**Background**

A supplier sells drives to builders of winders, feeders and presses, who fit them into their own machines. It needs a low-inertia permanent-magnet servo motor that turns a roll or screw directly. These machines run all day, often slowly at full load. Sales are 2,000 a year.

**Goals**

- 70 N m continuously at any running speed up to 1,500 rpm (11 kW), in air of 40 °C; 120 N m for 3 s.
- Rotor inertia of 0.02 kg m² at most.
- Bearing life of 20,000 h at 1,500 rpm, with 2.5 kN radially at the middle of the shaft end and 0.7 kN pushing the shaft inward.
- Absolute position over at least 3,000 turns, kept without power; winding temperature reported to the drive.
- Works cost of 1,100 euros at most.

**Constraints**

- Flange IEC FF215: four 14.5 mm holes on 215 mm, pilot 180 j6 by 4 mm. Shaft end 38 k6 by 80 mm, with a 10 x 8 mm key and an M12 end thread.
- Some buyers use a motor plate instead: shaft 100 mm above it, M10 bolts from below. The hole pattern is ours to publish.
- At most 540 mm behind the flange face, 235 mm wide and 265 mm above the plate. At most 60 kg, lifted by hoist with the shaft level.
- Windings, bearings and position sensing protected to IP65.
- The drive gives 3 x 400 V, 25 A continuously and 41 A for 3 s. One M23 cable carries power and a two-wire digital signal. It must be able to leave forwards, rearwards or to one side.
- 230 V single-phase is available for auxiliaries through an M16 entry. There is no cooling water.
- The maker is an electric motor works. Tooling must pay back over 6,000 motors. It stocks one magnetic grade per sheet thickness, and fitters may not shim or match parts.

# The design

**What the loads ask**

Two cases size the motor. The first is 70 N m for hours at a crawl, which is a heat problem. The second is 120 N m for 3 s with 2.5 kN on the shaft end, which is a strength problem. The inertia limit settles the proportions.

**A slim rotor and a long stack**

Torque goes with diameter squared times length, and inertia with diameter to the fourth times length. A 130 mm rotor would need only 114 mm of stack, but its laminations and magnets alone would come to about 0.021 kg m². I take 103.6 mm by 180 mm. Laminations and magnets then give about 0.013 and the whole rotor about 0.016 kg m². The length limit has room for this.

The stator bore is 105 mm, so the gap is 0.7 mm. Rated torque needs 70 / (2π x 0.0525² x 0.18) = 22 kPa of shear at the bore, which is reasonable with forced air. Eight poles hold 32 NdFeB magnets of 44.8 x 28 x 5 mm, buried in the laminations. Thirty-six coils of eight turns are wound in star. I estimate 0.75 T in the gap with hot magnets, which gives 70 N m at 25 A and, helped by reluctance torque, 120 N m at 41 A.

At 1,500 rpm the field alternates at 100 Hz. The stocked 0.5 mm steel, M400-50A, is good enough there, with an estimated 120 W of iron loss. Each motor takes 360 stator and 360 rotor sheets. That is 720,000 of each a year, which suits progressive dies.

**Getting 790 W out of a sealed body**

Copper loses 3 x 25² x 0.34 = 640 W. Iron, bearings and seal bring the total to about 790 W. The housing has roughly 0.32 m² of outer surface with its fins. Still air at 10 W/m²K and a 60 K rise would remove only 190 W. A fan on the shaft fails too: at 150 rpm it moves a tenth of its air while the copper loss stays the same.

So a bought 230 V axial blower with a 142 mm impeller sits behind the motor. Its air passes through four corner ducts in the rear shield, runs forward between the fins and leaves behind the flange. None enters the motor. Four fins stand in each corner, where a square outline around a round tube has room to spare. Two bent 1.5 mm steel shrouds close the channels.

**Housing and stator grip**

The housing is one extrusion in 6063-T6, 276 mm long, sawn and bored. A casting would need a larger, dearer tool for a shape that is constant along its length. Grey iron for housing and shields would add about 17 kg and break the mass limit.

The stator must not turn, and pins through the wall would be leak paths. The stack is therefore shrunk in, 0.28 mm tight on 175 mm. At 180 °C the bore grows 175 x 23.4e-6 x 160 = 0.66 mm, so the stack drops in freely. With both parts 100 K warm, aluminium outgrows steel by 0.20 mm and 0.08 mm of grip remains. The shield seats are turned after shrinking, true to the stator bore, so nobody has to shim the gap.

**Shaft, bearings and shields**

The bearing centres are 303 mm apart, and the load acts 69.5 mm ahead of the front one. The front bearing carries 2.5 x 372.5 / 303 = 3.1 kN, the rear one 0.6 kN. The 0.7 kN of thrust raises the front one's equivalent load to about 3.2 kN. A 6309, rated near 53 kN, gives (53 / 3.2)³ million turns, or about 50,000 h. A 6209 at about 33 kN would give only 12,000 h. The rear bearing is a 6207.

The front bearing fixes the shaft. An inward push goes through a circlip to the bearing and into a retainer with four M5 screws, 175 N each. The rear bearing floats against a wave spring, because housing and shaft grow differently.

The shaft is C45. In the circlip groove, 42.5 mm across, bending is 2,500 x 57 / 7,536 = 19 MPa. On the 33 mm left under the key, peak torsion is 120,000 / 7,056 = 17 MPa. A notch factor of 4 still leaves both under 80 MPa, inside C45's fatigue limits of about 250 MPa in bending and 150 MPa in torsion.

Both shields are A356 gravity die castings. An aluminium bore would grow away from a hot bearing ring, so each is cast round a C45 sleeve. Sleeve and spigot are bored and turned in one chucking. Eight M8 bolts hold the front shield and four the rear.

**Feet and lifting**

The feet are part of the shields and stay within the motor's width. Their holes are 152 mm apart across and 313 mm along. The front feet are only about 9 mm thick, too little for an M10 thread in aluminium, so they take nuts. Pads in the lower air ducts give the rear feet 15.5 mm of thread. Two M8 eyes stand 300 mm apart along the motor, on either side of its centre of mass.

**One motor cable and one blower supply**

A bought M23 elbow connector takes three phases, earth and the encoder pair. It turns through 270 degrees and keeps the cable low. The encoder is a bought 4,096-turn absolute unit on the rear shaft end. It also reads a PT1000 on the winding, so temperature needs no extra wires to the drive.

Inside, the stator leads end in a latching plug whose socket is on the rear shield. The shield can be wired on the bench and removed later without cutting a lead. The blower has its own terminal box, cast into the cowl, with strip, capacitor and earth screws.

**Assembly and service**

The wound stator goes into the hot housing, which is then machined. The rotor is stacked, clamped by a KM10 nut and balanced, then joined to its front shield and bearing. It enters from the front: the 72 mm rear bearing and the 103.6 mm rotor pass the 105 mm bore. The rear shield is held 35 mm off while the plug is latched, then bolted. Seal carrier, encoder, cover, blower and shrouds follow.

Four screws free the complete blower. Four more open the encoder cover. Neither job disturbs the shaft.

**Check against the brief**

- Continuous 70 N m at all speeds, 120 N m for 3 s, drive current: to be tested, after the winding's temperature and the hot magnets' margin at 41 A are worked out. Voltage: estimated at 310 of 400 V.
- Inertia: met by calculation, about 0.016 against 0.02 kg m².
- Bearing life: met by calculation for fatigue, about 50,000 h at the front against 20,000 h; grease life in the hot bearing is not shown, and is to be worked out and tested.
- Position: met for turns, 4,096 against 3,000; that the encoder keeps count without power is not shown, and its maker must confirm it. Temperature reporting: met, through the encoder.
- Flange, shaft end, 100 mm shaft height and M10 bolts from below: met in size, with 14.5 mm holes on 215 mm, a 180 x 4 mm pilot and a 38 x 80 mm shaft end. The pilot's j6 must still go on its drawing.
- Length behind the flange: met, 482 of 540 mm over the guard screws. Width: met, 210 of 235 mm over the shroud screws. Height: met, 238.5 of 265 mm over the connector.
- Mass: estimated at 51 kg, to be weighed. Level lifting: to be tested.
- IP65: to be tested. O-rings seal both shields, seal carrier, encoder cover and connector base; a lip seal closes the shaft.
- Cable directions: met, but the connector cannot point squarely to the terminal-box side.
- 230 V supply through an M16 entry: met.
- Works cost: not costed; it must be summed against 1,100 euros before release. The extruded housing, stamped sheets, and catalogue blower, encoder and bearings serve it.
- Tooling payback: not costed; tool quotes must be spread over 6,000 motors. No shimming or matching: met by the machining order.

One weak spot is a hazard. Without a metal plate at the flange to draw off heat, the housing may reach about 120 °C, and its top is not shrouded. That burns a hand, so before release the warning label must show a hot surface, and the manual must tell machine builders to guard the motor against touch.

Others stay open. On the loosest tolerance pair the hot stator grip is estimated at 360 N m, three times the peak torque; this needs a test. The front foot nuts must be held from the side, and the foot pattern fits no standard. If the blower stops, the drive must cut the load on the temperature signal. The model does not yet include this load cut, the hot-surface warning on the label or the manual's instruction to guard the motor.

design.py (build123d, millimetres) builds the pieces and their assembly, and ends with product, the parts list, where each made piece names the folder of its shop programs. Its other words: bodies: what moves as one, the first standing still; joins: how the copies of a body hold; joints: a tree, each at 0 in the pose drawn; holds_by: the pair that keeps a setting, or hand, or load; stops: copies that meet at the end of a range; cables: drawn only; order: each copy with the way it comes from, and how far; show: about six seconds of the product at work; stands: false if it is held, hung or bolted down; mounted: what a wall, door or bench holds; carries: the load of its use; yearly: how many are made in a year; spec: the ratings, loads, sizes and flows of such a product; drives: what moves each axis; tools: tool points with their payload. Part 1 of 3:

FILE: design.py
"""Fan-cooled permanent-magnet servo motor, 215 frame: 70 N m at 1500 rpm, 11 kW, 400 V class.

Pieces that lie on the motor axis are built along their own z, with y up and x toward the far side.
A station is a distance behind the flange face.
"""
from functools import cache
from math import acos, atan2, cos, degrees, radians, sin, tan

from build123d import *


# ---- Frame
HEIGHT = 100                      # shaft above the feet
HOUSING_AT, HOUSING_L = 74, 276
REAR_AT, REAR_L = HOUSING_AT + HOUSING_L, 44
COWL_AT, COWL_L = REAR_AT + REAR_L, 84
HALF_W, HALF_H, CORNER_R = 101, 92.5, 5     # over the shrouds
KEY_ANGLE = -12
DRAFT, CORE_DRAFT, STOCK = 1, 2, 1.5        # castings
BLEND = 1.5                       # at the roots of cast ribs
LEAD = 0.5                        # lead-in chamfers
SHRINK, PRESS = 0.09, 0.04        # interference on the diameter: the seal carrier in its aluminium bore, and small seats
SLIP, SPIGOT_PLAY = 0.04, 0.08    # play on the diameter
CLEAR = {3: 3.4, 4: 4.5, 5: 5.5, 8: 9, 10: 11}
PITCH = {3: 0.5, 4: 0.7, 5: 0.8, 8: 1.25, 10: 1.5, 12: 1.75, 16: 1.5, 50: 1.5}
TAP_DRILL = {3: 2.5, 4: 3.3, 5: 4.2, 8: 6.8, 10: 8.5, 12: 10.2, 16: 14.5}

# ---- Front shield: IEC 60072 flange FF215
FLANGE, EAR_T, EAR_R = 181, 17.5, 17
BOLT_CIRCLE, FLANGE_HOLE = 215, 14.5
PILOT_D, PILOT_L, PILOT_BORE = 180, 4, 164
BOSS_D, RECESS_FLOOR, RECESS_RIB, RECESS_RIB_TOP, RECESS_DRAFT = 124, 16, 8, 1, 2.5
BARREL_R, LUG_AT, LUG_W, LUG_OUT = 95, 58, 16, 96.5
BOLT_OUT, BOLT_SIDE = 89, 42      # M8 shield bolts
RIB_EDGE = BOLT_SIDE + LUG_W / 2
CHANNEL_R, CHANNEL_FLARE, CHANNEL_END = 8.2, 20, (53.5, 57)
SPOT_FACE, SPOT_DEPTH = 24.5, 1             # behind each ear, for an ISO 7089 M12 washer
# All four feet take M10 bolts from below, through the motor plate: nuts on the front feet, threads in the rear ones
FOOT_IN, FOOT_OUT, FOOT_HOLE, FOOT_DRILL, FOOT_THREAD = 57, 87, 76, 11, 15.5
FRONT_FOOT, FOOT_WEB, WEB_FLARE = (34, 68), 61.5, (85, 30)      # stations; the web's outer face; where it flares into the foot, and by what angle
FRONT_EYE, FRONT_EYE_TOP = (28, 66), 100    # across, station
WEB_BACK, HUB_R, CAVITY_R = 25, 67, 82
SPIGOT_D, SPIGOT_L, SEAL_GROOVE_AT = 176, 7.5, 2.7
CORD, GROOVE_W, GROOVE_DEPTH = 2, 2.65, 1.5     # O-ring grooves
DOWEL_D, DOWEL_L, DOWEL_DEPTH = 3, 10, 6
FRONT_DOWEL, REAR_DOWEL = (0, -92.3), (BOLT_SIDE, BOLT_OUT)

# ---- Bearings: bore, outside, width, ball, balls
FRONT_BEARING, FRONT_BEARING_AT = (45, 100, 25, 17.5, 8), 17    # 6309 C3
REAR_BEARING, REAR_BEARING_AT = (35, 72, 17, 11, 9), 324        # 6207 C3
JOURNAL_FIT = 0.01                # k5, on the diameter; a mean C3 bearing keeps 3 microns of play with its inner ring 10 K the warmer
FIXED_PLAY, FLOATING_PLAY = 0.02, 0.03      # H6 round the front bearing, G6 round the rear one
SLEEVE_WALL, SLEEVE_LIP, SLEEVE_STOCK, ANCHOR_W, ANCHOR_DEPTH = 4, 5, 0.75, 5, 1
FRONT_SLEEVE_AT, BEARING_BACK = 13, FRONT_BEARING_AT + FRONT_BEARING[2]
HUB_FACE = BEARING_BACK - 0.2     # the outer ring stands proud, so that the retainer clamps it
REAR_SLEEVE_AT, REAR_SLEEVE_L, WAVE_H = 322, 25, 3
RETAINER_D, RETAINER_BORE, RETAINER_T, RETAINER_SCREW_R = 134, 88, 4, 60.5
CLIP_GROOVE, CLIP_GROOVE_W, CLIP_T = 42.5, 1.85, 1.75           # DIN 471, 45
SEAL_BORE, SEAL_D, SEAL_W, CARRIER_AT, CARRIER_BORE = 42, 62, 8, 3, 52      # DIN 3760
CARRIER_GROOVE_AT, KNURL_W = 5.3, 3

# ---- Housing and shrouds
TUBE_R, STATOR_D, TUBE_BORE = 97, 175, 171
FINS = ((34.5, 113), (41.5, 122), (48.5, 118), (55.5, 105))     # angle, radius of the tip
FIN_ROOT, FIN_TIP = 3.4, 2.8
SHROUD_T, SHROUD_LEG, SHROUD_L, SHROUD_PITCH = 1.5, 49, 275, 176
SHROUD_MID = HOUSING_AT + HOUSING_L / 2

# ---- Stator
STACK_AT, STACK_L = 83, 180
LAMINATION = 0.5                  # with an insulating coat on both faces
SHEETS = round(STACK_L / LAMINATION)
SLOTS, STATOR_BORE, TOOTH_W, SLOT_MOUTH = 36, 105, 5.2, 2.6
SLOT_NECK, SLOT_TOP, SLOT_FLOOR, SLOT_R = 53.5, 55, 76, 2
WELD_GROOVES, WELD_GROOVE_R = 6, 2
STATOR_SHRINK = 0.28              # on the diameter; the stack drops into the housing at 180 C, and stays tight when the motor is hot
LINER_T, LINER_OVER, LINER_LAP, WEDGE_BACK = 0.25, 4, 0.05, 55.4        # LINER_LAP: varnish between the liner's two flaps
COIL_SPAN, LAYERS, NECKS = 4, ((56, 66), (66.8, 74.8)), ((59, 66), (69.2, 76))      # the two layers in the slot, and at the nose
HEAD_BEND, HEAD_NOSE, HEAD_L, NOSE_W = 7, 20, 28, 7
PHASE_PAPER_R, PARTING = 66.1, (66.4, 66.7)     # between the layers: in the heads, and in the slots
JUMPER_R, JUMPER_D, JUMPER_SUNK, JUMPER_SLEEVE = 67.5, 11, 3.5, 0.5     # laced ring of coil links and star point
SENSOR_D, SENSOR_L, SENSOR_WALL, SENSOR_SLEEVE_L, SENSOR_ANGLE = 3, 12, 0.6, 18, 165
PHASE_ANGLES = (24, 17, 10)       # where the phase leads leave the laced ring
PHASE_ARC_R, SENSOR_ARC_R = 70, 64      # the leads' way from there to the plug

# ---- Rotor
POLES, ROTOR_D, POLE_ARC, ROTOR_SEAT = 8, 103.6, 42, 52
PACK_L, GLUE = 45, 0.2
MAGNET_L, MAGNET_W, MAGNET_T, MAGNET_R = PACK_L - GLUE, 28, 5, 41.8
VOID = ((16.2, 42.8), (17.6, 46.2), (16, MAGNET_R + MAGNET_T + GLUE))       # empty end of a pocket
RELIEF_D, RELIEF_R = 8, 33.5
ROTOR_KEY_W, ROTOR_KEY_DEPTH, TAB_PLAY = 8, 3.5, 0.2
PLATE_D, PLATE_T = 100, 6
NUT_THREAD, NUT_T, TAB_WASHER_T, UNDERCUT_D, UNDERCUT_W = 50, 11, 1.25, 47.7, 3.15      # DIN 981 KM10 on DIN 5406 MB10

# ---- Shaft: end 38 k6 x 80, key DIN 6885, centre hole DIN 332 M12
END_D, END_L, END_THREAD = 38, 80, 28
KEY_W, KEY_H, KEY_L, KEYWAY_DEPTH = 10, 8, 59, 5
KEYWAY_W = KEY_W - 0.03           # P9
TRACK_L, COLLAR_D, SHOULDER_D, NECK_D = 11.4, 58, 44, 25
STUB_D, STUB_AT, SHAFT_TAIL, STUB_THREAD = 12, 354, 368, 12

# ---- Rear shield, from its joint face
LAND_W, LAND_TOP = 104, 96
POCKET_FLOOR, POCKET_MOUTH, POCKET_AT = 81, 34, 8
REAR_FOOT_L = 28
DUCT = ((55, 87.5), (55, 76), (77, 54.2), (96, 62.8), (96, 87.5))
BACK_WALL, REAR_HUB_R, WELL_R, WELL_FLOOR, NECK_BORE = 9, 46, 37, 5, 40
CONNECTOR_AT, LEAD_HOLE, PAIR_HOLE = 20, 18, 14     # the encoder's plug passes through both holes
LEAD_DRILL, PAIR_DRILL = LAND_TOP - CAVITY_R + 5, LAND_TOP - WELL_R + 4
REAR_EYE = (-42, 16)
EARTH_BOSS, EARTH_BOSS_AT = (-21, 57.5), 24
SOCKET_Y, SOCKET_AT, SOCKET_EAR, SOCKET_BOSS = 66, 5, (21, 68), 9       # the stator's socket
TETHER_R, TETHER_SEAT, COVER_SCREW_R = 32, 32, 43.5
COWL_SCREW_OUT, COWL_SCREW_SIDES = 86, (-16, -24, -16, -16)     # the upper one stands aside, so that the cowl fits one way only

# ---- Encoder and its cover
ENCODER_AT, ENCODER_D, ENCODER_L, ENCODER_HUB, TETHER_T = REAR_AT + WELL_FLOOR, 50, 31, 20, 0.5
COVER_D, COVER_T, COVER_PILOT, COVER_H, COVER_WALL, COVER_STOCK = 98, 3.5, 7, 16, 2.5, 0.6

# ---- Cowl, from its joint face
COWL_LIP, CONE_END, COWL_R, COWL_BORE_R, COWL_WALL = 3, 30, 77.5, 73.2, 2.5
GUARD_PITCH, COWL_RIB = 162, 9.5
SPOKES, SPOKE_W, SPOKE_H, SPOKE_SUNK, SPOKE_R = 8, 2.5, 4, 3, 76.2      # the guard's spokes rest in notches of the rim
MOUNT_AT, MOUNT_T, MOUNT_D, STRUT_W, STRUT_H, FAN_SCREW_R = 27, 4, 68, 4, 9, 25
COWL_SEAT, PEG_D, PEG_L = 5, 8.6, 2
BOX_X, BOX_Z, BOX_SIZE, BOX_TOP, BOX_BOTTOM = -46, 46, 60, 89, 59.5
BOX_ROOM, BOX_FLOOR, BOX_GUSSET = 53, 63.5, -53
LID_T, LID_R, LID_PITCH, LID_BOSS_D, LID_BOSS_H = 1.5, 2, 50, 44, 1
GASKET_T, PIP_D, PIP_H = 1.5, 6, 1                  # the lid seats on four bare pips, which earth it and leave the foam squeezed by a third
ENTRY_Y, ENTRY_Z, ENTRY_D, ENTRY_SEAT, ENTRY_WALL = 77.5, 51, 16, 21, 6
# in the terminal box: across, height of the seat, along
STRIP, POLE_PITCH, STRIP_W = (-41, 74, 51), 8, 16       # its free clamps face the entry, 21 away
CAPACITOR_L, CAPACITOR_T, CAPACITOR_H, CAPACITOR_LUG = 32, 11, 20, 4.5      # CBB61 case, on edge; from its screw to the case
CAPACITOR_BOSS, BOX_EARTHS = (-34.5, 79, 33), ((-42, 77, 67.5), (-58, 74, 67.5))        # earth screws: the blower's, the supply's
FAN_LEAD_HOLE, FAN_LEAD_D, FAN_LEAD_DRILL, FAN_LEAD_PITCH = (-25, 34), 8, 24, 2.4
IMPELLER_D, BLADES = 142, 7

# ---- Connector, M23
PLUG_FLANGE, PLUG_FLANGE_T, PLUG_PITCH, PLUG_HUB, PLUG_AXIS, PLUG_D = 28, 5, 22.6, 12, 29, 25     # the screw heads pass outside the elbow
ELBOW_FACE, MOUTH_L = 26, 17
POWER_PINS = ((-3, -4.8), (-3, 4.8), (4.5, 2.6), (4.5, -2.6))       # up, across: U, V, W, earth
SIGNAL_PINS = ((0, 0), (-6.5, -1.3), (-6.5, 1.3), (1.5, -6.8), (1.5, 6.8))
SWIVEL, SWIVEL_LUG = (-225, 45), 45


# ---------------------------------------------------------------- sketch helpers
def outline(points):
    """A face in XY through corners (x, y) or (x, y, radius)."""
    ends, edges = [], []
    for k, point in enumerate(points):
        here, before, after = (Vector(*p[:2]) for p in (point, points[k - 1], points[(k + 1) % len(points)]))
        if len(point) == 2:
            ends.append((here, here))
            continue
        a, b = (before - here).normalized(), (after - here).normalized()
        half = acos(a.dot(b)) / 2
        ends.append((here + a * point[2] / tan(half), here + b * point[2] / tan(half)))
        edges.append(Edge.make_three_point_arc(ends[-1][0], here + (a + b).normalized() * point[2] * (1 / sin(half) - 1), ends[-1][1]))
    edges += [Edge.make_line(ends[k - 1][1], ends[k][0]) for k in range(len(ends)) if (ends[k - 1][1] - ends[k][0]).length > 1e-6]
    return Face(Wire(edges))


def section(points):
    """A half section (radius, z), to be revolved about z."""
    return Plane.XZ * outline(points)


def oblong(x0, y0, x1, y1, *radius):
    return [(x0, y0, *radius), (x1, y0, *radius), (x1, y1, *radius), (x0, y1, *radius)]


def turned(point, angle):
    c, s = cos(radians(angle)), sin(radians(angle))
    return (point[0] * c - point[1] * s, point[0] * s + point[1] * c, *point[2:])


def flipped(points, sx, sy=1):
    return [(p[0] * sx, p[1] * sy, *p[2:]) for p in points]


def ring_of(radius, count, start=0):
    return [turned((radius, 0), start + k * 360 / count) for k in range(count)]


def slope(length, angle=DRAFT):
    return length * tan(radians(angle))


def drafted(face, z0, z1, angle=DRAFT, true_at=None):
    """The outline from z0 up to z1, narrowing upward by the angle, and true to size at z0 or at true_at."""
    prism = Solid.extrude(face.moved(Location((0, 0, z0))), (0, 0, z1 - z0))
    sides = [f for f in prism.faces() if abs(f.normal_at().Z) < 0.5]
    return prism.draft(sides, Plane.XY.offset(z0 if true_at is None else true_at), angle) if angle else prism


def rib_roots(pocket):
    """The sharp edges where the four diagonal ribs meet a round pocket's walls and floor."""
    roots = []
    for edge in pocket.edges():
        middle = edge @ 0.5
        if abs(abs(middle.X) - abs(middle.Y)) < RECESS_RIB and edge.length < 50:
            normals = [face.normal_at(middle) for face in pocket.faces() if edge in face.edges()]
            roots += [edge] if normals[0].dot(normals[-1]) < 0.95 else []
    return roots


def disc(d, x=0, y=0):
    return Face(Wire.make_circle(d / 2, Plane(origin=(x, y, 0))))


def drilled(d, depth, core=None, core_depth=None, mouth=0):
    """A hole down from z = 0 that ends in the drill's point; with a core, d is its thread or reamed part."""
    r, end = (core or d) / 2, core_depth or depth
    wall = [(d / 2 + mouth, 0), (d / 2, -mouth)] if mouth else [(d / 2, 0)]
    wall += [(d / 2, -depth), (r, -depth), (r, -end)] if core else [(r, -end)]
    return Solid.revolve(section([(0, 0), *wall, (0, -end - r / tan(radians(59)))]), 360, Axis.Z)


def drill_depth(size, depth):
    return depth + 2 * PITCH[size]


def tapped(size, depth):
    return drilled(size, depth, TAP_DRILL[size], drill_depth(size, depth))


def facing(x, y, z, way):
    """A place whose z points along way: out of a hole, or toward a screw's head."""
    return Location(Plane((x, y, z), x_dir=(0, 0, 1) if way[0] else (1, 0, 0), z_dir=way))


FORE, AFT, UP, DOWN, FAR, NEAR = (0, 0, -1), (0, 0, 1), (0, 1, 0), (0, -1, 0), (1, 0, 0), (-1, 0, 0)
STANDING, HANGING = (Align.CENTER, Align.CENTER, Align.MIN), (Align.CENTER, Align.CENTER, Align.MAX)
QUADRANTS = ((1, 1), (-1, 1), (-1, -1), (1, -1))
SIDE_BOLTS = [(sx * BOLT_OUT, sy * BOLT_SIDE) for sx, sy in QUADRANTS]
FRONT_BOLTS = SIDE_BOLTS + [(y, x) for x, y in SIDE_BOLTS]
FLANGE_HOLES = ring_of(BOLT_CIRCLE / 2, 4, 45)
RETAINER_SCREWS = ring_of(RETAINER_SCREW_R, 4, 45)
COVER_SCREWS = ring_of(COVER_SCREW_R, 4, 45)
JACK_HOLES = ring_of(COVER_SCREW_R, 2, 90)
COWL_SCREWS = [turned((COWL_SCREW_OUT, side), 90 * k) for k, side in enumerate(COWL_SCREW_SIDES)]
SOCKET_SCREWS = [(side * SOCKET_EAR[0], SOCKET_EAR[1]) for side in (1, -1)]
STRIP_BOSSES = [(*STRIP[:2], STRIP[2] + side * POLE_PITCH / 2) for side in (-1, 1)]
FAN_SCREWS = ring_of(FAN_SCREW_R, 4, 45)
TETHER_SCREWS = ring_of(TETHER_R, 2)
GUARD_SCREWS = ring_of(GUARD_PITCH / 2, 2)
PLUG_SCREWS = [(sx * PLUG_PITCH / 2, sy * PLUG_PITCH / 2) for sx, sy in QUADRANTS]
LID_SCREWS = [(sx * LID_PITCH / 2, sy * LID_PITCH / 2) for sx, sy in QUADRANTS]
SHROUD_HOLES = [(sy * BOLT_SIDE, sz * SHROUD_PITCH / 2) for sy, sz in QUADRANTS]
SPIGOT_R = (SPIGOT_D - SPIGOT_PLAY) / 2
GROOVE_R = SPIGOT_D / 2 - GROOVE_DEPTH
# thread depths
BOLT_THREAD, EYE_THREAD, M5_THREAD, M4_THREAD, M3_THREAD, BOSS_THREAD, STUD_THREAD = 22, 14, 12, 9.5, 7.5, 6.5, 8.5


def spigot(face, way):
    """A shield's spigot with its O-ring groove, from the joint face to the tip."""
    groove_end = SEAL_GROOVE_AT + GROOVE_W
    steps = [(SPIGOT_R, 0), (SPIGOT_R, SEAL_GROOVE_AT), (GROOVE_R, SEAL_GROOVE_AT), (GROOVE_R, groove_end), (SPIGOT_R, groove_end),
             (SPIGOT_R, SPIGOT_L - LEAD), (SPIGOT_R - LEAD, SPIGOT_L)]
    return [(r, face + way * z) for r, z in steps]


# ---------------------------------------------------------------- bearing sleeves
def sleeve(bearing, play, depth, length, rough=False):
    """A steel ring that is cast into its shield, and bored there in one chucking with the spigot. Its mouth is at z = 0.
    The outside, with the groove that anchors it, and the inside, each from the mouth to the lip's face; rough: as it goes into the die."""
    a, b, lip, groove = bearing[1] / 2 + SLEEVE_WALL, (bearing[1] + play) / 2, bearing[1] / 2 - SLEEVE_LIP, (ANCHOR_W - length) / 2
    outside = [(a, STOCK * rough), (a, groove), (a - ANCHOR_DEPTH, groove), (a - ANCHOR_DEPTH, groove - ANCHOR_W), (a, groove - ANCHOR_W), (a, -length)]
    if rough:
        return outside, [(b - SLEEVE_STOCK, STOCK), (b - SLEEVE_STOCK, SLEEVE_STOCK - depth), (lip, SLEEVE_STOCK - depth), (lip, -length)]
    return outside, [(b + LEAD, 0), (b, -LEAD), (b, -depth), (lip, -depth), (lip, -length)]


FRONT_SLEEVE = (FRONT_BEARING, FIXED_PLAY, HUB_FACE - FRONT_BEARING_AT, HUB_FACE - FRONT_SLEEVE_AT)
REAR_SLEEVE = (REAR_BEARING, FLOATING_PLAY, REAR_BEARING_AT - REAR_SLEEVE_AT + REAR_BEARING[2] + WAVE_H, REAR_SLEEVE_L)


def placed(points, mouth, way):
    return [(r, mouth + way * z) for r, z in points]


def make_cup(outside, inside):
    with BuildPart() as ring:
        revolve(section(outside + inside[::-1]))
    return ring.part


def make_front_sleeve():
    return make_cup(*sleeve(*FRONT_SLEEVE))


def make_rear_sleeve():
    return make_cup(*sleeve(*REAR_SLEEVE))


# ---------------------------------------------------------------- front shield
def flange_outline():
    """The four lower bolt channels are narrower: the outer flanks of the two in the bottom edge run on as the webs of the feet."""
    half, floor = FLANGE / 2, BOLT_OUT - CHANNEL_R
    root, flare = slope(CHANNEL_R, 45 - CHANNEL_FLARE / 2), slope(half - floor, CHANNEL_FLARE)
    flank = [(half, BOLT_SIDE - root - flare, 4), (floor, BOLT_SIDE - root, CHANNEL_R - 0.2)]
    wide = [*flank, (floor, CHANNEL_END[0], 2.5), (half, CHANNEL_END[1], 5)]
    narrow = [*flank, (floor, BOLT_SIDE + root, CHANNEL_R - 0.2), (half, BOLT_SIDE + root + flare, 2)]
    upper, lower = ([*wide, (half, half, EAR_R), *((y, x, r) for x, y, r in reversed(eighth))] for eighth in (wide, narrow))
    far_half = flipped(lower, 1, -1)[::-1] + upper
    return outline(far_half + flipped(far_half, -1)[::-1])


def flange_bottom(z):
    return -FLANGE / 2 - slope(z)


FOOT_PARTING = FOOT_IN + 2


@cache
def front_shield_casting():
    nose, joint = -PILOT_L - STOCK, HOUSING_AT + STOCK
    tip, hub = joint + SPIGOT_L, HUB_FACE + STOCK
    barrel = lambda z: BARREL_R - slope(z - EAR_T)
    with BuildPart() as corners:
        with Locations(*[(side * (RIB_EDGE + 30), RIB_EDGE + 30, (EAR_T + joint) / 2) for side in (1, -1)]):
            Box(60, 60, joint - EAR_T)
        knee, flare = WEB_FLARE
        lower = [(FOOT_WEB, -RIB_EDGE), (FOOT_WEB, -knee, 6), (FOOT_WEB + slope(HEIGHT - knee, flare), -HEIGHT), (RIB_EDGE + 60, -HEIGHT), (RIB_EDGE + 60, -RIB_EDGE)]
        for side in (1, -1):
            add(drafted(outline(flipped(lower, side)), EAR_T, joint, -DRAFT, true_at=EAR_T).split(Plane.XZ.offset(RIB_EDGE)))
        revolve(section([(0, 0), (BARREL_R + 5, 0), (BARREL_R + 5, EAR_T), (BARREL_R, EAR_T, 2), (barrel(joint), joint), (0, joint)]), mode=Mode.SUBTRACT)
    with BuildPart() as recess:
        inner, outer, lean = BOSS_D / 2, PILOT_BORE / 2, slope(RECESS_FLOOR - nose, RECESS_DRAFT)
        revolve(section([(inner, nose), (outer, nose), (outer - lean, RECESS_FLOOR, 3), (inner + lean, RECESS_FLOOR, 3)]))
        half = RECESS_RIB / 2
        rib = outline([(-half, RECESS_RIB_TOP, 2.5), (half, RECESS_RIB_TOP, 2.5), (half + lean, RECESS_FLOOR + 2), (-half - lean, RECESS_FLOOR + 2)])
        for angle in (45, 135):
            extrude((Plane.XZ * rib).rotate(Axis.Z, angle), PILOT_D / 2, both=True, mode=Mode.SUBTRACT)
        fillet(rib_roots(recess.part), BLEND)
    with BuildPart() as cavity:
        revolve(section([(HUB_R + slope(hub - WEB_BACK, 3), WEB_BACK, 3), (CAVITY_R - slope(tip - WEB_BACK, 1.5), WEB_BACK, 3), (CAVITY_R, tip),
                         (0, tip), (0, hub), (HUB_R, hub)]))
        half = 3
        rib = outline([(-half - 1, WEB_BACK - 2), (half + 1, WEB_BACK - 2), (half, HUB_FACE - 2, 2), (-half, HUB_FACE - 2, 2)])
        for angle in (45, 135):
            extrude((Plane.XZ * rib).rotate(Axis.Z, angle), PILOT_D / 2, both=True, mode=Mode.SUBTRACT)
        fillet(rib_roots(cavity.part), BLEND)
    with BuildPart() as shield:
        # flange with its flats and bolt channels, cut back to the round barrel behind the ears
        add(drafted(flange_outline(), nose, LUG_AT, -DRAFT, true_at=0))
        revolve(section([(PILOT_D / 2 + STOCK, nose), (FLANGE, nose), (FLANGE, -STOCK), (PILOT_D / 2 + STOCK + 0.3, -STOCK, 1.5)]), mode=Mode.SUBTRACT)
        for side in (1, -1):        # the webs run on to the lugs
            add(drafted(outline(flipped(oblong(RIB_EDGE - 2, flange_bottom(LUG_AT) - 1, FOOT_WEB + 8, -FOOT_IN), side)), LUG_AT, FRONT_FOOT[1]))
        add(corners.part, mode=Mode.SUBTRACT)
        # rear ring with spigot, bolt lugs, eye boss and dowel pad
        revolve(section([(0, LUG_AT), (barrel(LUG_AT), LUG_AT), (barrel(joint), joint), (SPIGOT_R + STOCK + 0.3, joint, 1.5), (SPIGOT_R + STOCK, tip), (0, tip)]))
        for angle in range(0, 360, 90):
            for side in (1, -1):
                lug = oblong(CAVITY_R - 8, side * BOLT_SIDE - LUG_W / 2, LUG_OUT, side * BOLT_SIDE + LUG_W / 2, 4)
                add(drafted(outline([turned(p, angle) for p in lug]), LUG_AT, joint))
        add(drafted(outline(oblong(FRONT_EYE[0] - 8.5, CAVITY_R, FRONT_EYE[0] + 8.5, FRONT_EYE_TOP + STOCK, 1.5)), LUG_AT, joint))
        add(drafted(disc(11, *FRONT_DOWEL), LUG_AT, joint))
        # feet; their inner sides go on from the flanks of the channels
        sole, top = -HEIGHT - STOCK, flange_bottom(FRONT_FOOT[0]) + 0.4
        inner = [(RIB_EDGE + 1.5, -WEB_FLARE[0]), (FOOT_IN, sole), (FOOT_PARTING, sole), (FOOT_PARTING, -WEB_FLARE[0])]
        for side in (1, -1):
            add(drafted(outline(flipped([(FOOT_PARTING, sole), (FOOT_OUT, sole, 1.5), (FOOT_OUT, top, 1.5), (FOOT_PARTING, top)], side)), *FRONT_FOOT))
            overlap = [*inner[:2], *((x + 1, y) for x, y in inner[2:])]
            add(drafted(outline(flipped(overlap, side)), FRONT_FOOT[0], LUG_AT, -DRAFT, true_at=LUG_AT))
            add(drafted(outline(flipped([(RIB_EDGE - 2, -WEB_FLARE[0]), (RIB_EDGE - 2, 2 - LUG_OUT), *overlap[1:]], side)), LUG_AT, FRONT_FOOT[1]))
        add([recess.part, cavity.part], mode=Mode.SUBTRACT)
        bore = FRONT_BEARING[1] / 2 - STOCK
        room = placed(sleeve(*FRONT_SLEEVE, rough=True)[0], HUB_FACE, 1)
        revolve(section([(0, nose), (bore, nose), (bore - slope(FRONT_SLEEVE_AT - nose, CORE_DRAFT), FRONT_SLEEVE_AT), *reversed(room), (0, hub)]), mode=Mode.SUBTRACT)
    return shield.part


def front_shield_face():
    """The turned front, from the rim to the bore."""
    return [(PILOT_D / 2, 0), (PILOT_D / 2, -PILOT_L + LEAD), (PILOT_D / 2 - LEAD, -PILOT_L)]


def front_shield_bore():
    """The seal carrier's seat, from the sleeve to the front."""
    bore = FRONT_BEARING[1] / 2
    return [(bore, FRONT_SLEEVE_AT), (bore, 1.5 - PILOT_L), (bore + 0.6, -PILOT_L)]


def make_front_shield():
    far, tip = FLANGE, HOUSING_AT + SPIGOT_L
    with BuildPart() as shield:
        add(front_shield_casting())
        revolve(section([(far, -20), (far, 0), *front_shield_face(), *reversed(front_shield_bore()), (FRONT_BEARING[1] / 2, HUB_FACE), (HUB_R + 8, HUB_FACE), (HUB_R + 8, tip),
                         *reversed(spigot(HOUSING_AT, 1)), (far, HOUSING_AT), (far, tip + 20), (0, tip + 20), (0, -20)]), mode=Mode.SUBTRACT)
        extrude(Plane.XZ.offset(HEIGHT) * outline(oblong(-far, 0, far, tip)), 5, dir=DOWN, mode=Mode.SUBTRACT)
        extrude(Plane.XZ.offset(-FRONT_EYE_TOP) * outline(oblong(-far, 0, far, tip)), 5, dir=UP, mode=Mode.SUBTRACT)
        with BuildSketch():
            with Locations(*FLANGE_HOLES):
                Circle(FLANGE_HOLE / 2)
        extrude(amount=EAR_T, mode=Mode.SUBTRACT)
        with Locations(*[(x, y, EAR_T - SPOT_DEPTH) for x, y in FLANGE_HOLES]):
            Cylinder(SPOT_FACE / 2, 4, align=STANDING, mode=Mode.SUBTRACT)
        with BuildSketch(Plane.XY.offset(LUG_AT)):
            with Locations(*FRONT_BOLTS):
                Circle(CLEAR[8] / 2)
        extrude(amount=HOUSING_AT - LUG_AT, mode=Mode.SUBTRACT)
        with Locations(*[facing(side * FOOT_HOLE, -HEIGHT, sum(FRONT_FOOT) / 2, DOWN) for side in (1, -1)]):
            add(drilled(CLEAR[10], FOOT_DRILL), mode=Mode.SUBTRACT)
        with Locations(facing(FRONT_EYE[0], FRONT_EYE_TOP, FRONT_EYE[1], UP)):
            add(tapped(8, EYE_THREAD), mode=Mode.SUBTRACT)
        with Locations(*[(x, y, HUB_FACE) for x, y in RETAINER_SCREWS]):
            add(tapped(5, M5_THREAD), mode=Mode.SUBTRACT)
        with Locations((*FRONT_DOWEL, HOUSING_AT)):
            add(drilled(DOWEL_D + 0.1, DOWEL_DEPTH), mode=Mode.SUBTRACT)
    return shield.part


# ---------------------------------------------------------------- housing and shrouds
@cache
def housing_section():
    with BuildSketch() as profile:
        Circle(TUBE_R)
        with Locations((0, BOLT_SIDE), (0, -BOLT_SIDE)):
            RectangleRounded(2 * (HALF_W - SHROUD_T), LUG_W, 2)
        with Locations((BOLT_SIDE, 0), (-BOLT_SIDE, 0)):
            RectangleRounded(LUG_W, 2 * TUBE_R, 2)
        for angle, tip in FINS:
            fin = [(TUBE_R - 2, -FIN_ROOT / 2), (tip, -FIN_TIP / 2, 1.2), (tip, FIN_TIP / 2, 1.2), (TUBE_R - 2, FIN_ROOT / 2)]
            add([outline(flipped([turned(p, angle) for p in fin], sx, sy)[::sx * sy]) for sx, sy in QUADRANTS])
        fillet([v for v in profile.vertices() if abs(Vector(v).length - TUBE_R) < 1e-4 and abs(v.Y) > 1], 1.5)
        Circle(TUBE_BORE / 2, mode=Mode.SUBTRACT)
    return profile.sketch


STATOR_SEAT, SHIELD_SEAT = STACK_AT + STACK_L - HOUSING_AT, SPIGOT_L + 0.5


def housing_seat():
    """A shield's seat, from the mouth down to its shoulder; the long lead-in takes the O-ring.
    It is wider than the stator's, so that it can be turned true to the stator's bore once the stack has stretched the housing."""
    return [(SPIGOT_D / 2 + 0.6, 0), (SPIGOT_D / 2, 1.5), (SPIGOT_D / 2, SHIELD_SEAT), (TUBE_BORE / 2 - 1, SHIELD_SEAT)]


def make_housing():
    with BuildPart() as housing:
        extrude(housing_section(), HOUSING_L)
        Cylinder(STATOR_D / 2, STATOR_SEAT, align=STANDING, mode=Mode.SUBTRACT)
        for mouth, way in ((0, 1), (HOUSING_L, -1)):
            revolve(section(placed([(0, 0), *housing_seat(), (0, SHIELD_SEAT)], mouth, way)), mode=Mode.SUBTRACT)
        with Locations(*[facing(x, y, 0, FORE) for x, y in FRONT_BOLTS], *[(x, y, HOUSING_L) for x, y in SIDE_BOLTS]):
            add(tapped(8, BOLT_THREAD), mode=Mode.SUBTRACT)
        with Locations(facing(*FRONT_DOWEL, 0, FORE), (*REAR_DOWEL, HOUSING_L)):
            add(drilled(DOWEL_D, DOWEL_DEPTH, DOWEL_D - 0.2, DOWEL_DEPTH + 1.5), mode=Mode.SUBTRACT)
        with Locations(*[facing(way[0] * (HALF_W - SHROUD_T), y, HOUSING_L / 2 + z, way) for way in (FAR, NEAR) for y, z in SHROUD_HOLES]):
            add(tapped(5, M5_THREAD), mode=Mode.SUBTRACT)
    return housing.part


def make_shroud():
    """The web's inner face is z = 0, and the legs rise from it; x runs along the motor."""
    h, t, leg = HALF_H, SHROUD_T, SHROUD_LEG - SHROUD_T
    channel = [(-h, leg), (-h, -t, CORNER_R), (h, -t, CORNER_R), (h, leg), (h - t, leg), (h - t, 0, CORNER_R - t), (t - h, 0, CORNER_R - t), (t - h, leg)]
    with BuildPart() as shroud:
        extrude(Plane.YZ * outline(channel), SHROUD_L / 2, both=True)
        fillet([e for e in shroud.edges().filter_by(Axis.Y) if e.center().Z > leg - 0.1], 2)
        with Locations(*[(z, y, 0) for y, z in SHROUD_HOLES]):
            Hole(CLEAR[5] / 2, t)
    return shroud.part


# ---------------------------------------------------------------- rear shield
def pocket_outline(side, grow=0):
    """A bolt pocket in the side; it runs on through the cowl."""
    sx, sy = side
    flare = (POCKET_MOUTH - LUG_W) / 2 / (HALF_W - POCKET_FLOOR)
    root, mouth = LUG_W / 2 + 0.65 * grow, LUG_W / 2 + 0.65 * grow + flare * (HALF_W + 5 - POCKET_FLOOR + grow)
    points = [(POCKET_FLOOR - grow, BOLT_SIDE - root, 3 + grow), (HALF_W + 5, BOLT_SIDE - mouth), (HALF_W + 5, BOLT_SIDE + mouth), (POCKET_FLOOR - grow, BOLT_SIDE + root, 3 + grow)]
    return outline(flipped(points, sx, sy))


REAR_HUB_TIP = REAR_SLEEVE_AT - REAR_AT
REAR_SEAT_END = REAR_HUB_TIP + REAR_SLEEVE_L


@cache
def rear_shield_casting():
    joint, back, floor = -STOCK, REAR_L + STOCK, REAR_L - BACK_WALL
    tip, nose, top = joint - SPIGOT_L, REAR_HUB_TIP - STOCK, LAND_TOP + STOCK + 0.3
    half = [(HALF_W, -HALF_H, CORNER_R), (HALF_W, HALF_H, CORNER_R), (LAND_W / 2 + 1, HALF_H, 1), (LAND_W / 2, top, 1.5)]
    with BuildPart() as cavity:
        revolve(section([(REAR_HUB_R, nose), (CAVITY_R, nose), (CAVITY_R, tip), (CAVITY_R - slope(floor - tip, CORE_DRAFT), floor, 3),
                         (REAR_HUB_R + slope(floor - nose, CORE_DRAFT), floor, 3)]))
        rib = outline([(-3, 12, 2), (3, 12, 2), (4, floor + 2), (-4, floor + 2)])
        for angle in (45, 135):
            extrude((Plane.XZ * rib).rotate(Axis.Z, angle), TUBE_R, both=True, mode=Mode.SUBTRACT)
        fillet(rib_roots(cavity.part), BLEND)
        add(drafted(disc(12, *EARTH_BOSS), EARTH_BOSS_AT, floor + 1, -3), mode=Mode.SUBTRACT)
        for x, y in SOCKET_SCREWS:
            half_boss = SOCKET_BOSS / 2
            add(drafted(outline(oblong(x - half_boss, y - half_boss, x + half_boss, CAVITY_R + half_boss, half_boss - 0.5)), SOCKET_AT, floor + 1, -CORE_DRAFT), mode=Mode.SUBTRACT)
    with BuildPart() as shield:
        add(drafted(outline(half + flipped(half, -1)[::-1]), joint, back, true_at=0))
        for side in (1, -1):
            add(drafted(outline(flipped(oblong(FOOT_IN, -HEIGHT - STOCK, FOOT_OUT, 3 - HALF_H, 1.5), side)), joint, REAR_FOOT_L))
        revolve(section([(0, nose), (REAR_HUB_R + 1, nose), (REAR_HUB_R + 3, tip), (SPIGOT_R + STOCK, tip), (SPIGOT_R + STOCK + 0.3, joint, 1.5), (SPIGOT_R + STOCK + 2.5, joint), (SPIGOT_R, 0), (0, 0)]))
        add(cavity.part, mode=Mode.SUBTRACT)
        for side in QUADRANTS:
            add(drafted(pocket_outline(side), POCKET_AT, back, -DRAFT), mode=Mode.SUBTRACT)
            add(drafted(outline(flipped([(x, y, 3) for x, y in DUCT], *side)), joint, back, -DRAFT, true_at=0), mode=Mode.SUBTRACT)
        for side in (1, -1):        # pads in the lower ducts lengthen the threads of the feet
            pad = [(FOOT_HOLE - 13, -DUCT[0][1] - 2), (FOOT_HOLE + 13, -DUCT[0][1] - 2), (FOOT_HOLE + 8, FOOT_THREAD - HEIGHT, 3), (FOOT_HOLE - 8, FOOT_THREAD - HEIGHT, 3)]
            add(drafted(outline(flipped(pad, side)), joint, REAR_FOOT_L, true_at=REAR_FOOT_L / 2))
        # the sleeve's room, shaft neck and encoder well
        neck, well = NECK_BORE / 2 - STOCK, WELL_R - STOCK
        a, b = REAR_SEAT_END, WELL_FLOOR
        revolve(section([(0, nose), *placed(sleeve(*REAR_SLEEVE, rough=True)[0], REAR_HUB_TIP, -1), (neck, a), (neck - slope(b - a, CORE_DRAFT), b),
                         (well - slope(back - b, CORE_DRAFT), b, 2), (well, back), (0, back)]), mode=Mode.SUBTRACT)
        for side in (1, -1):
            add(drafted(outline(flipped(oblong(TETHER_R - 4, -4, WELL_R + 4, 4, 3.5), side)), b - 1, TETHER_SEAT + STOCK, CORE_DRAFT, true_at=TETHER_SEAT))
    return shield.part


def rear_shield_well():
    return [(WELL_R + 0.6, REAR_L), (WELL_R, REAR_L - 1.5), (WELL_R, TETHER_SEAT), (TETHER_R - 6, TETHER_SEAT)]


def make_rear_shield():
    far, hub = 2 * HALF_W, REAR_HUB_R + 10
    with BuildPart() as shield:
        add(rear_shield_casting())
        revolve(section([(far, -50), (far, 0), *spigot(0, -1), (hub, -SPIGOT_L), (hub, REAR_HUB_TIP), (NECK_BORE / 2, REAR_HUB_TIP), (NECK_BORE / 2, TETHER_SEAT),
                         *reversed(rear_shield_well()[:3]), (far, REAR_L), (far, REAR_L + 20), (0, REAR_L + 20), (0, -50)]), mode=Mode.SUBTRACT)
        extrude(Plane.XZ.offset(HEIGHT) * outline(oblong(-far, -5, far, far)), 5, dir=DOWN, mode=Mode.SUBTRACT)
        extrude(Plane.XZ.offset(-LAND_TOP) * outline(oblong(-far, -5, far, far)), 5, dir=UP, mode=Mode.SUBTRACT)
        with BuildSketch():
            with Locations(*SIDE_BOLTS):
                Circle(CLEAR[8] / 2)
        extrude(amount=POCKET_AT, mode=Mode.SUBTRACT)
        with Locations(facing(*REAR_DOWEL, 0, FORE)):
            add(drilled(DOWEL_D + 0.1, DOWEL_DEPTH), mode=Mode.SUBTRACT)
        with Locations(facing(*EARTH_BOSS, EARTH_BOSS_AT, FORE), *[(x, y, REAR_L - PEG_L - 0.5) for x, y in COWL_SCREWS]):
            add(tapped(5, M5_THREAD), mode=Mode.SUBTRACT)
        with Locations(*[(x, y, REAR_L) for x, y in COWL_SCREWS]):
            Hole((PEG_D + 0.4) / 2, PEG_L + 0.5)
        with Locations(*[(x, y, REAR_L) for x, y in COVER_SCREWS]):
            add(tapped(4, M4_THREAD), mode=Mode.SUBTRACT)
        with Locations(*[(x, y, TETHER_SEAT) for x, y in TETHER_SCREWS], *[facing(x, y, SOCKET_AT, FORE) for x, y in SOCKET_SCREWS]):
            add(tapped(3, M3_THREAD), mode=Mode.SUBTRACT)
        # on the land: the way for the leads, with the encoder pair's own hole under it, connector screws and eye
        with Locations(facing(0, LAND_TOP, CONNECTOR_AT, UP)):
            add([drilled(LEAD_HOLE, LEAD_DRILL), drilled(PAIR_HOLE, PAIR_DRILL)], mode=Mode.SUBTRACT)
        with Locations(*[facing(x, LAND_TOP, CONNECTOR_AT + z, UP) for x, z in PLUG_SCREWS]):
            add(tapped(3, M3_THREAD), mode=Mode.SUBTRACT)
        with Locations(facing(REAR_EYE[0], LAND_TOP, REAR_EYE[1], UP)):
            add(tapped(8, EYE_THREAD), mode=Mode.SUBTRACT)
        with Locations(*[facing(side * FOOT_HOLE, -HEIGHT, REAR_FOOT_L / 2, DOWN) for side in (1, -1)]):
            add(drilled(10, FOOT_THREAD + 1), mode=Mode.SUBTRACT)
    return shield.part


# ---------------------------------------------------------------- cowl and terminal box
def upright(face, y0, y1, angle):
    """A drafted prism that stands along y, true to size at its top; the outline is given in x and z."""
    return drafted(face, -y1, -y0, angle).rotate(Axis.X, 90)


def lofted_cone(inset, z0, radius, z1):
    """From the rear shield's square to the round barrel."""
    shrink = slope(REAR_L) + inset
    square = outline(oblong(shrink - HALF_W, shrink - HALF_H, HALF_W - shrink, HALF_H - shrink, CORNER_R - shrink / 2)).outer_wire()
    spokes = sorted(degrees(atan2(v.Y, v.X)) % 360 for v in square.vertices())
    spots = [a + (8 if k % 2 else -8) for k, a in enumerate(spokes)]
    arcs = [Edge.make_circle(radius, Plane.XY.offset(z1), a, b) for a, b in zip(spots, spots[1:] + [spots[0] + 360])]
    return Solid.make_loft([square.moved(Location((0, 0, z0))), Wire(arcs)], ruled=True), Face(square)


def screw_recess(k, grow=0):
    x, y, r = COWL_SCREW_OUT, COWL_SCREW_SIDES[k], 5 + grow
    return outline([turned(p, 90 * k) for p in [(x - r, y - r, r), (HALF_W + 5, y - r), (HALF_W + 5, y + r), (x - r, y + r, r)]])


@cache
def cowl_skin():
    cone, square = lofted_cone(0, COWL_LIP, COWL_R, CONE_END)
    with BuildPart() as skin:
        add([drafted(square, 0, COWL_LIP, 0), cone, drafted(disc(2 * COWL_R), CONE_END, COWL_L)])
    return skin.part


@cache
def box_room():
    """The inside of the terminal box, which a slide forms from above."""
    half, boss = BOX_ROOM / 2, LID_PITCH / 2 - 5
    quarter = [(half, boss, 1), (boss, boss, 3), (boss, half, 1)]
    with BuildPart() as room:
        add(upright(outline([(BOX_X + x, BOX_Z + z, r) for k in range(4) for x, z, r in (turned(p, 90 * k) for p in quarter)]), BOX_FLOOR, BOX_TOP, CORE_DRAFT))
        add(cowl_skin(), mode=Mode.SUBTRACT)
        (x, y, z), gap = CAPACITOR_BOSS, 0.7        # the cone is cut back under the capacitor
        side = CAPACITOR_T / 2 + gap + slope(CAPACITOR_H / 2, CORE_DRAFT)
        add(upright(outline(oblong(x - CAPACITOR_L, z - side, x - CAPACITOR_LUG + 2 * gap, z + side, 1)), y - CAPACITOR_H / 2 - gap, y, CORE_DRAFT))
        wall = BOX_X - BOX_SIZE / 2
        add(upright(outline(oblong(wall - 3, ENTRY_Z - ENTRY_SEAT / 2, wall + ENTRY_WALL, BOX_Z + half, 2)), BOX_FLOOR - 1, BOX_TOP, -CORE_DRAFT), mode=Mode.SUBTRACT)
        (x, y, z), reach = STRIP, POLE_PITCH / 2 + 3.5
        add(upright(outline(oblong(x - 3.5, z - reach, x + 3.5, z + reach, 3)), BOX_FLOOR - 1, y, -CORE_DRAFT), mode=Mode.SUBTRACT)
        add(upright(disc(7, CAPACITOR_BOSS[0], CAPACITOR_BOSS[2]), BOX_FLOOR - 1, CAPACITOR_BOSS[1], -CORE_DRAFT), mode=Mode.SUBTRACT)
        for x, y, z in BOX_EARTHS:
            add(upright(outline(oblong(x - 4, z - 4, x + 4, BOX_Z + half + 4, 3.5)), BOX_FLOOR - 1, y, -CORE_DRAFT), mode=Mode.SUBTRACT)
    return room.part


@cache
def cowl_casting():
    box_front, box_back = BOX_Z - BOX_SIZE / 2, BOX_Z + BOX_SIZE / 2
    with BuildPart() as air:
        add(lofted_cone(COWL_WALL, 0, COWL_BORE_R, MOUNT_AT)[0])
        add(drafted(outline(oblong(BOX_X - BOX_ROOM / 2, BOX_FLOOR - 10, BOX_X + BOX_ROOM / 2, BOX_TOP - 3, 2)), 0, box_front, CORE_DRAFT))
        for side in QUADRANTS:
            add(drafted(pocket_outline(side, COWL_WALL), 0, MOUNT_AT, -DRAFT, true_at=POCKET_AT - REAR_L), mode=Mode.SUBTRACT)
        for k in range(4):
            add(drafted(screw_recess(k, COWL_WALL), 0, MOUNT_AT, -CORE_DRAFT, true_at=COWL_SEAT), mode=Mode.SUBTRACT)
    with BuildPart() as barrel:     # the impeller's room, less the motor mount and its four struts
        add(drafted(disc(2 * COWL_BORE_R), MOUNT_AT, COWL_L, -DRAFT))
        add(drafted(disc(MOUNT_D), MOUNT_AT, MOUNT_AT + MOUNT_T, 3), mode=Mode.SUBTRACT)
        for angle in range(0, 360, 90):
            web = [(MOUNT_D / 2 - 2, MOUNT_AT), (COWL_R, MOUNT_AT), (COWL_R, MOUNT_AT + STRUT_H), (MOUNT_D / 2 + 4, MOUNT_AT + STRUT_H), (MOUNT_D / 2 - 2, MOUNT_AT + MOUNT_T)]
            strut = drafted(outline(oblong(0, -STRUT_W / 2, COWL_R + 5, STRUT_W / 2)), MOUNT_AT, MOUNT_AT + STRUT_H, 3) & Solid.revolve(section(web), 360, Axis.Z)
            add(strut.rotate(Axis.Z, angle), mode=Mode.SUBTRACT)
    with BuildPart() as cowl:
        near, far, under = BOX_X - BOX_SIZE / 2, BOX_X + BOX_SIZE / 2, BOX_BOTTOM + 1
        box = [(near, under, 2), (BOX_GUSSET, under, 2), (BOX_GUSSET, under - 8), (far, under - 8), (far, BOX_TOP + 5), (near, BOX_TOP + 5)]
        add(drafted(outline(box), 0, box_back, 0.8, true_at=box_back))
        split(bisect_by=Plane.XZ.offset(-BOX_TOP))
        add(cowl_skin())
        for side in (1, -1):
            rib = [(COWL_BORE_R, -COWL_RIB / 2), (GUARD_PITCH / 2 + COWL_RIB / 2, -COWL_RIB / 2, COWL_RIB / 2 - 0.5), (GUARD_PITCH / 2 + COWL_RIB / 2, COWL_RIB / 2, COWL_RIB / 2 - 0.5), (COWL_BORE_R, COWL_RIB / 2)]
            add(drafted(outline(flipped(rib, side)), COWL_LIP + 5, COWL_L, 0.8, true_at=(CONE_END + COWL_L) / 2))
        for side in QUADRANTS:
            add(drafted(pocket_outline(side), 0, CONE_END, -DRAFT, true_at=POCKET_AT - REAR_L), mode=Mode.SUBTRACT)
        for k in range(4):                  # screw recesses
            add(drafted(screw_recess(k), COWL_SEAT, CONE_END, -CORE_DRAFT), mode=Mode.SUBTRACT)
        notch = drafted(outline(oblong(COWL_BORE_R - 2, -SPOKE_W / 2 - 0.4, COWL_R + 2, SPOKE_W / 2 + 0.4)), COWL_L - SPOKE_SUNK, COWL_L, -3)
        add([notch.rotate(Axis.Z, k * 360 / SPOKES) for k in range(SPOKES) if k % (SPOKES // 2)], mode=Mode.SUBTRACT)
        add([air.part, barrel.part, box_room()], mode=Mode.SUBTRACT)
        for x, z in LID_SCREWS:
            add(upright(disc(PIP_D, BOX_X + x, BOX_Z + z), BOX_TOP, BOX_TOP + PIP_H, -CORE_DRAFT))
        for x, y in COWL_SCREWS:            # hollow pegs that locate it
            add(drafted(disc(PEG_D, x, y), -PEG_L, 0, -3, true_at=0))
    return cowl.part


def make_cowl():
    wall = BOX_X - BOX_SIZE / 2
    with BuildPart() as cowl:
        add(cowl_casting())
        with BuildSketch(Plane.XY.offset(-PEG_L)):
            with Locations(*COWL_SCREWS):
                Circle(CLEAR[5] / 2)
        extrude(amount=PEG_L + COWL_SEAT, mode=Mode.SUBTRACT)
        with BuildSketch(Plane.XY.offset(MOUNT_AT)):
            with Locations(*FAN_SCREWS):
                Circle(CLEAR[4] / 2)
        extrude(amount=MOUNT_T, mode=Mode.SUBTRACT)
        with Locations(*[(x, y, COWL_L) for x, y in GUARD_SCREWS]):
            add(tapped(4, M4_THREAD), mode=Mode.SUBTRACT)
        with Locations(*[facing(BOX_X + x, BOX_TOP + PIP_H, BOX_Z + z, UP) for x, z in LID_SCREWS]):
            add(tapped(3, M3_THREAD), mode=Mode.SUBTRACT)
        with Locations(*[facing(*boss, UP) for boss in (*STRIP_BOSSES, CAPACITOR_BOSS)]):
            add(tapped(3, BOSS_THREAD), mode=Mode.SUBTRACT)
        with Locations(*[facing(*boss, UP) for boss in BOX_EARTHS]):
            add(tapped(4, STUD_THREAD), mode=Mode.SUBTRACT)
        with Locations(facing(FAN_LEAD_HOLE[0], BOX_TOP, FAN_LEAD_HOLE[1], UP)):
            add(drilled(FAN_LEAD_D, FAN_LEAD_DRILL), mode=Mode.SUBTRACT)
        with Locations(facing(wall, ENTRY_Y, ENTRY_Z, NEAR)):   # M16 x 1.5 cable entry, spot-faced
            Cylinder(ENTRY_SEAT / 2, 2, align=STANDING, mode=Mode.SUBTRACT)
            Cylinder(ENTRY_D / 2, ENTRY_WALL + 1, align=HANGING, mode=Mode.SUBTRACT)
    return cowl.part


def make_lid():
    with BuildPart() as lid:
        with BuildSketch():
            RectangleRounded(BOX_SIZE, BOX_SIZE, LID_R)
            with Locations(*LID_SCREWS):
                Circle(CLEAR[3] / 2, mode=Mode.SUBTRACT)
        extrude(amount=LID_T)
        root = LID_BOSS_D / 2 + LID_BOSS_H      # round embossed field
        with Locations((0, 0, LID_T)):
            Cone(root, LID_BOSS_D / 2, LID_BOSS_H, align=STANDING)
        Cone(root, LID_BOSS_D / 2, LID_BOSS_H, align=STANDING, mode=Mode.SUBTRACT)
    return lid.part


GASKET_HOLE = PIP_D + 0.4


def gasket_window():
    half, boss = BOX_ROOM / 2, LID_PITCH / 2 - 5
    return [turned(p, 90 * k) for k in range(4) for p in [(half, boss, 1.5), (boss, boss, 4), (boss, half, 1.5)]]


def make_lid_gasket():
    with BuildPart() as gasket:
        with BuildSketch():
            RectangleRounded(BOX_SIZE, BOX_SIZE, LID_R)
            add(outline(gasket_window()), mode=Mode.SUBTRACT)
            with Locations(*LID_SCREWS):
                Circle(GASKET_HOLE / 2, mode=Mode.SUBTRACT)
        extrude(amount=GASKET_T)
    return gasket.part

# ---------------------------------------------------------------- encoder cover
def cover_pilot():
    """The turned seat, from the rim to the pilot's tip."""
    r, groove = WELL_R - SLIP / 2, WELL_R - GROOVE_DEPTH
    return [(r, 0), (r, -2), (groove, -2), (groove, -2 - GROOVE_W), (r, -2 - GROOVE_W), (r, LEAD - COVER_PILOT), (r - LEAD, -COVER_PILOT)]


@cache
def cover_casting():
    stock, inside, crown = COVER_STOCK, WELL_R - 4, WELL_R + 1 - (COVER_H - COVER_T)
    with BuildPart() as cover:
        revolve(section([(0, COVER_H), (crown, COVER_H, 4), (WELL_R + 1, COVER_T, 2), (COVER_D / 2 - 0.2, COVER_T, 1), (COVER_D / 2, -stock), (WELL_R + stock + 0.3, -stock, 0.6),
                         (WELL_R + stock, -COVER_PILOT - stock), (inside + 0.5, -COVER_PILOT - stock), (inside, COVER_T + 1.5, 2), (crown - 1, COVER_H - COVER_WALL, 2), (0, COVER_H - COVER_WALL)]))
    return cover.part


def make_encoder_cover():
    with BuildPart() as cover:
        add(cover_casting())
        revolve(section([(COVER_D, 0), *cover_pilot(), (0, -COVER_PILOT), (0, -COVER_H), (COVER_D, -COVER_H)]), mode=Mode.SUBTRACT)
        with Locations(*[(x, y, COVER_T) for x, y in COVER_SCREWS]):
            Hole(CLEAR[4] / 2, COVER_T)
        with Locations(*[(x, y, COVER_T) for x, y in JACK_HOLES]):      # M4: two of the cover's own screws jack it out of its O-ring
            Hole(4 / 2, COVER_T)
    return cover.part


# ---------------------------------------------------------------- shaft and what is turned
ROTOR_FROM, ROTOR_TO = STACK_AT - PLATE_T, STACK_AT + STACK_L + PLATE_T
SEAT_END, THREAD_END = ROTOR_TO - 1, ROTOR_TO + TAB_WASHER_T + NUT_T + 1.75     # the seat stops short, so that the nut clamps the stack
UNDERCUT_AT = ROTOR_TO + 1        # a land before it centres the washer
REAR_JOURNAL_END = REAR_BEARING_AT + REAR_BEARING[2] + 1


def shaft_front(stock=0):
    """From the drive end back to the collar; stock stands on what is ground."""
    steps = [(END_D / 2, -END_L, 0, 1, 1), (SEAL_BORE / 2, 0, TRACK_L, 0.6, 1.5), ((FRONT_BEARING[0] + JOURNAL_FIT) / 2, TRACK_L, BEARING_BACK, LEAD, LEAD)]     # radius, ends, lead-in
    points = [p for r, a, b, rise, run in steps for p in ((r - rise, a), (r + stock, a + run * (1 + stock / rise)), (r + stock, b))]
    return points + [(COLLAR_D / 2 - LEAD, BEARING_BACK), (COLLAR_D / 2, BEARING_BACK + LEAD)]


def shaft_rear(stock=0):
    """From the encoder end forward to the collar."""
    steps = [(STUB_D / 2 - SLIP / 4, SHAFT_TAIL, STUB_AT, LEAD, stock), (NECK_D / 2, STUB_AT, REAR_JOURNAL_END, LEAD, 0),
             ((REAR_BEARING[0] + JOURNAL_FIT) / 2, REAR_JOURNAL_END, REAR_BEARING_AT, LEAD, stock), (SHOULDER_D / 2, REAR_BEARING_AT, THREAD_END, LEAD, 0),
             (NUT_THREAD / 2, THREAD_END, SEAT_END, 1, 0), (ROTOR_SEAT / 2, SEAT_END, ROTOR_FROM, LEAD, stock)]
    points = [p for r, a, b, lead_in, more in steps for p in ((r - lead_in, a), (r + more, a - lead_in - more), (r + more, b))]
    return points + [(COLLAR_D / 2 - LEAD, ROTOR_FROM), (COLLAR_D / 2, ROTOR_FROM - LEAD)]


def make_shaft():
    with BuildPart() as shaft:
        revolve(section([(0, -END_L), *shaft_front(), *reversed(shaft_rear()), (0, SHAFT_TAIL)]))
        revolve(section(oblong(CLIP_GROOVE / 2, FRONT_BEARING_AT - CLIP_GROOVE_W, COLLAR_D, FRONT_BEARING_AT)), mode=Mode.SUBTRACT)
        revolve(section(oblong(UNDERCUT_D / 2, UNDERCUT_AT, COLLAR_D, UNDERCUT_AT + UNDERCUT_W)), mode=Mode.SUBTRACT)
        with Locations(facing(0, 0, -END_L, FORE)):
            add(drilled(12, END_THREAD, TAP_DRILL[12], drill_depth(12, END_THREAD), mouth=1.5), mode=Mode.SUBTRACT)
        with Locations((0, 0, SHAFT_TAIL)):
            add(drilled(5, STUB_THREAD, TAP_DRILL[5], drill_depth(5, STUB_THREAD), mouth=0.7), mode=Mode.SUBTRACT)
        with BuildSketch(Plane.YZ.offset(END_D / 2 - KEYWAY_DEPTH)):    # open toward the end
            with Locations((0, -END_L)):
                SlotOverall(2 * KEY_L, KEYWAY_W, rotation=90)
        extrude(amount=KEY_H, mode=Mode.SUBTRACT)
        with BuildSketch(Plane.YZ.offset(ROTOR_SEAT / 2 - ROTOR_KEY_DEPTH)):    # takes the tabs of the laminations and the washer
            with Locations((0, (STACK_AT + THREAD_END) / 2)):
                SlotCenterToCenter(THREAD_END - STACK_AT, ROTOR_KEY_W, rotation=90)
        extrude(amount=KEY_H, mode=Mode.SUBTRACT)
    return shaft.part


def cup(outside, bore, depth, lip, length):
    """A ring with a lip, its mouth at z = 0: the outside and the inside, each from the mouth to the lip's face."""
    a, b = outside / 2, bore / 2
    return [(a - LEAD, 0), (a, -LEAD), (a, LEAD - length), (a - LEAD, -length)], [(b + LEAD, 0), (b, -LEAD), (b, -depth), (lip / 2, -depth), (lip / 2, -length)]


# A knurled band holds the carrier in its aluminium shield when hot.
CARRIER = cup(FRONT_BEARING[1] + SHRINK, SEAL_D, SEAL_W, CARRIER_BORE, FRONT_SLEEVE_AT - CARRIER_AT)
CARRIER_GROOVE = (FRONT_BEARING[1] / 2 - GROOVE_DEPTH, -CARRIER_GROOVE_AT, -CARRIER_GROOVE_AT - GROOVE_W)       # root, ends


def make_seal_carrier():
    root, a, b = CARRIER_GROOVE
    with BuildPart() as carrier:
        add(make_cup(*CARRIER))
        revolve(section(oblong(root, b, FRONT_BEARING[1], a)), mode=Mode.SUBTRACT)      # O-ring groove
    return carrier.part


def make_retainer():
    with BuildPart() as retainer:
        with BuildSketch():
            Circle(RETAINER_D / 2)
            Circle(RETAINER_BORE / 2, mode=Mode.SUBTRACT)
            with Locations(*RETAINER_SCREWS):
                Circle(CLEAR[5] / 2, mode=Mode.SUBTRACT)
        extrude(amount=RETAINER_T)
    return retainer.part


def make_balance_plate():
    bore = (ROTOR_SEAT - PRESS) / 2
    with BuildPart() as plate:
        revolve(section([(bore, 0), (PLATE_D / 2, 0), (PLATE_D / 2, PLATE_T), (bore + LEAD, PLATE_T), (bore, PLATE_T - LEAD)]))
        with PolarLocations(RELIEF_R, POLES):
            Hole(RELIEF_D / 2)
    return plate.part


# ---------------------------------------------------------------- stator
def slot_half(x):
    """Half the width of a slot between parallel teeth, x from the axis."""
    half = radians(180 / SLOTS)
    return x * tan(half) - TOOTH_W / 2 / cos(half)


def both_sides(points):
    return flipped(points, 1, -1) + points[::-1]


def slot_outline():
    return both_sides([(STATOR_BORE / 2 - 3, SLOT_MOUTH / 2), (SLOT_NECK, SLOT_MOUTH / 2), (SLOT_TOP, slot_half(SLOT_TOP)), (SLOT_FLOOR, slot_half(SLOT_FLOOR), SLOT_R)])


WELD_SPOTS = ring_of(STATOR_D / 2, WELD_GROOVES, 180 / WELD_GROOVES)
JUMPER_AT, SENSOR_SPOT = STACK_L + HEAD_L + JUMPER_D / 2 - JUMPER_SUNK, turned((JUMPER_R, 0), SENSOR_ANGLE)
SENSOR_AT = JUMPER_AT - 2


def make_stator_lamination():
    with BuildPart() as sheet:
        with BuildSketch():
            Circle((STATOR_D + STATOR_SHRINK) / 2)
            Circle(STATOR_BORE / 2, mode=Mode.SUBTRACT)
            with PolarLocations(0, SLOTS):
                add(outline(slot_outline()), mode=Mode.SUBTRACT)
            with Locations(*WELD_SPOTS):
                Circle(WELD_GROOVE_R, mode=Mode.SUBTRACT)
        extrude(amount=LAMINATION)
    return sheet.part
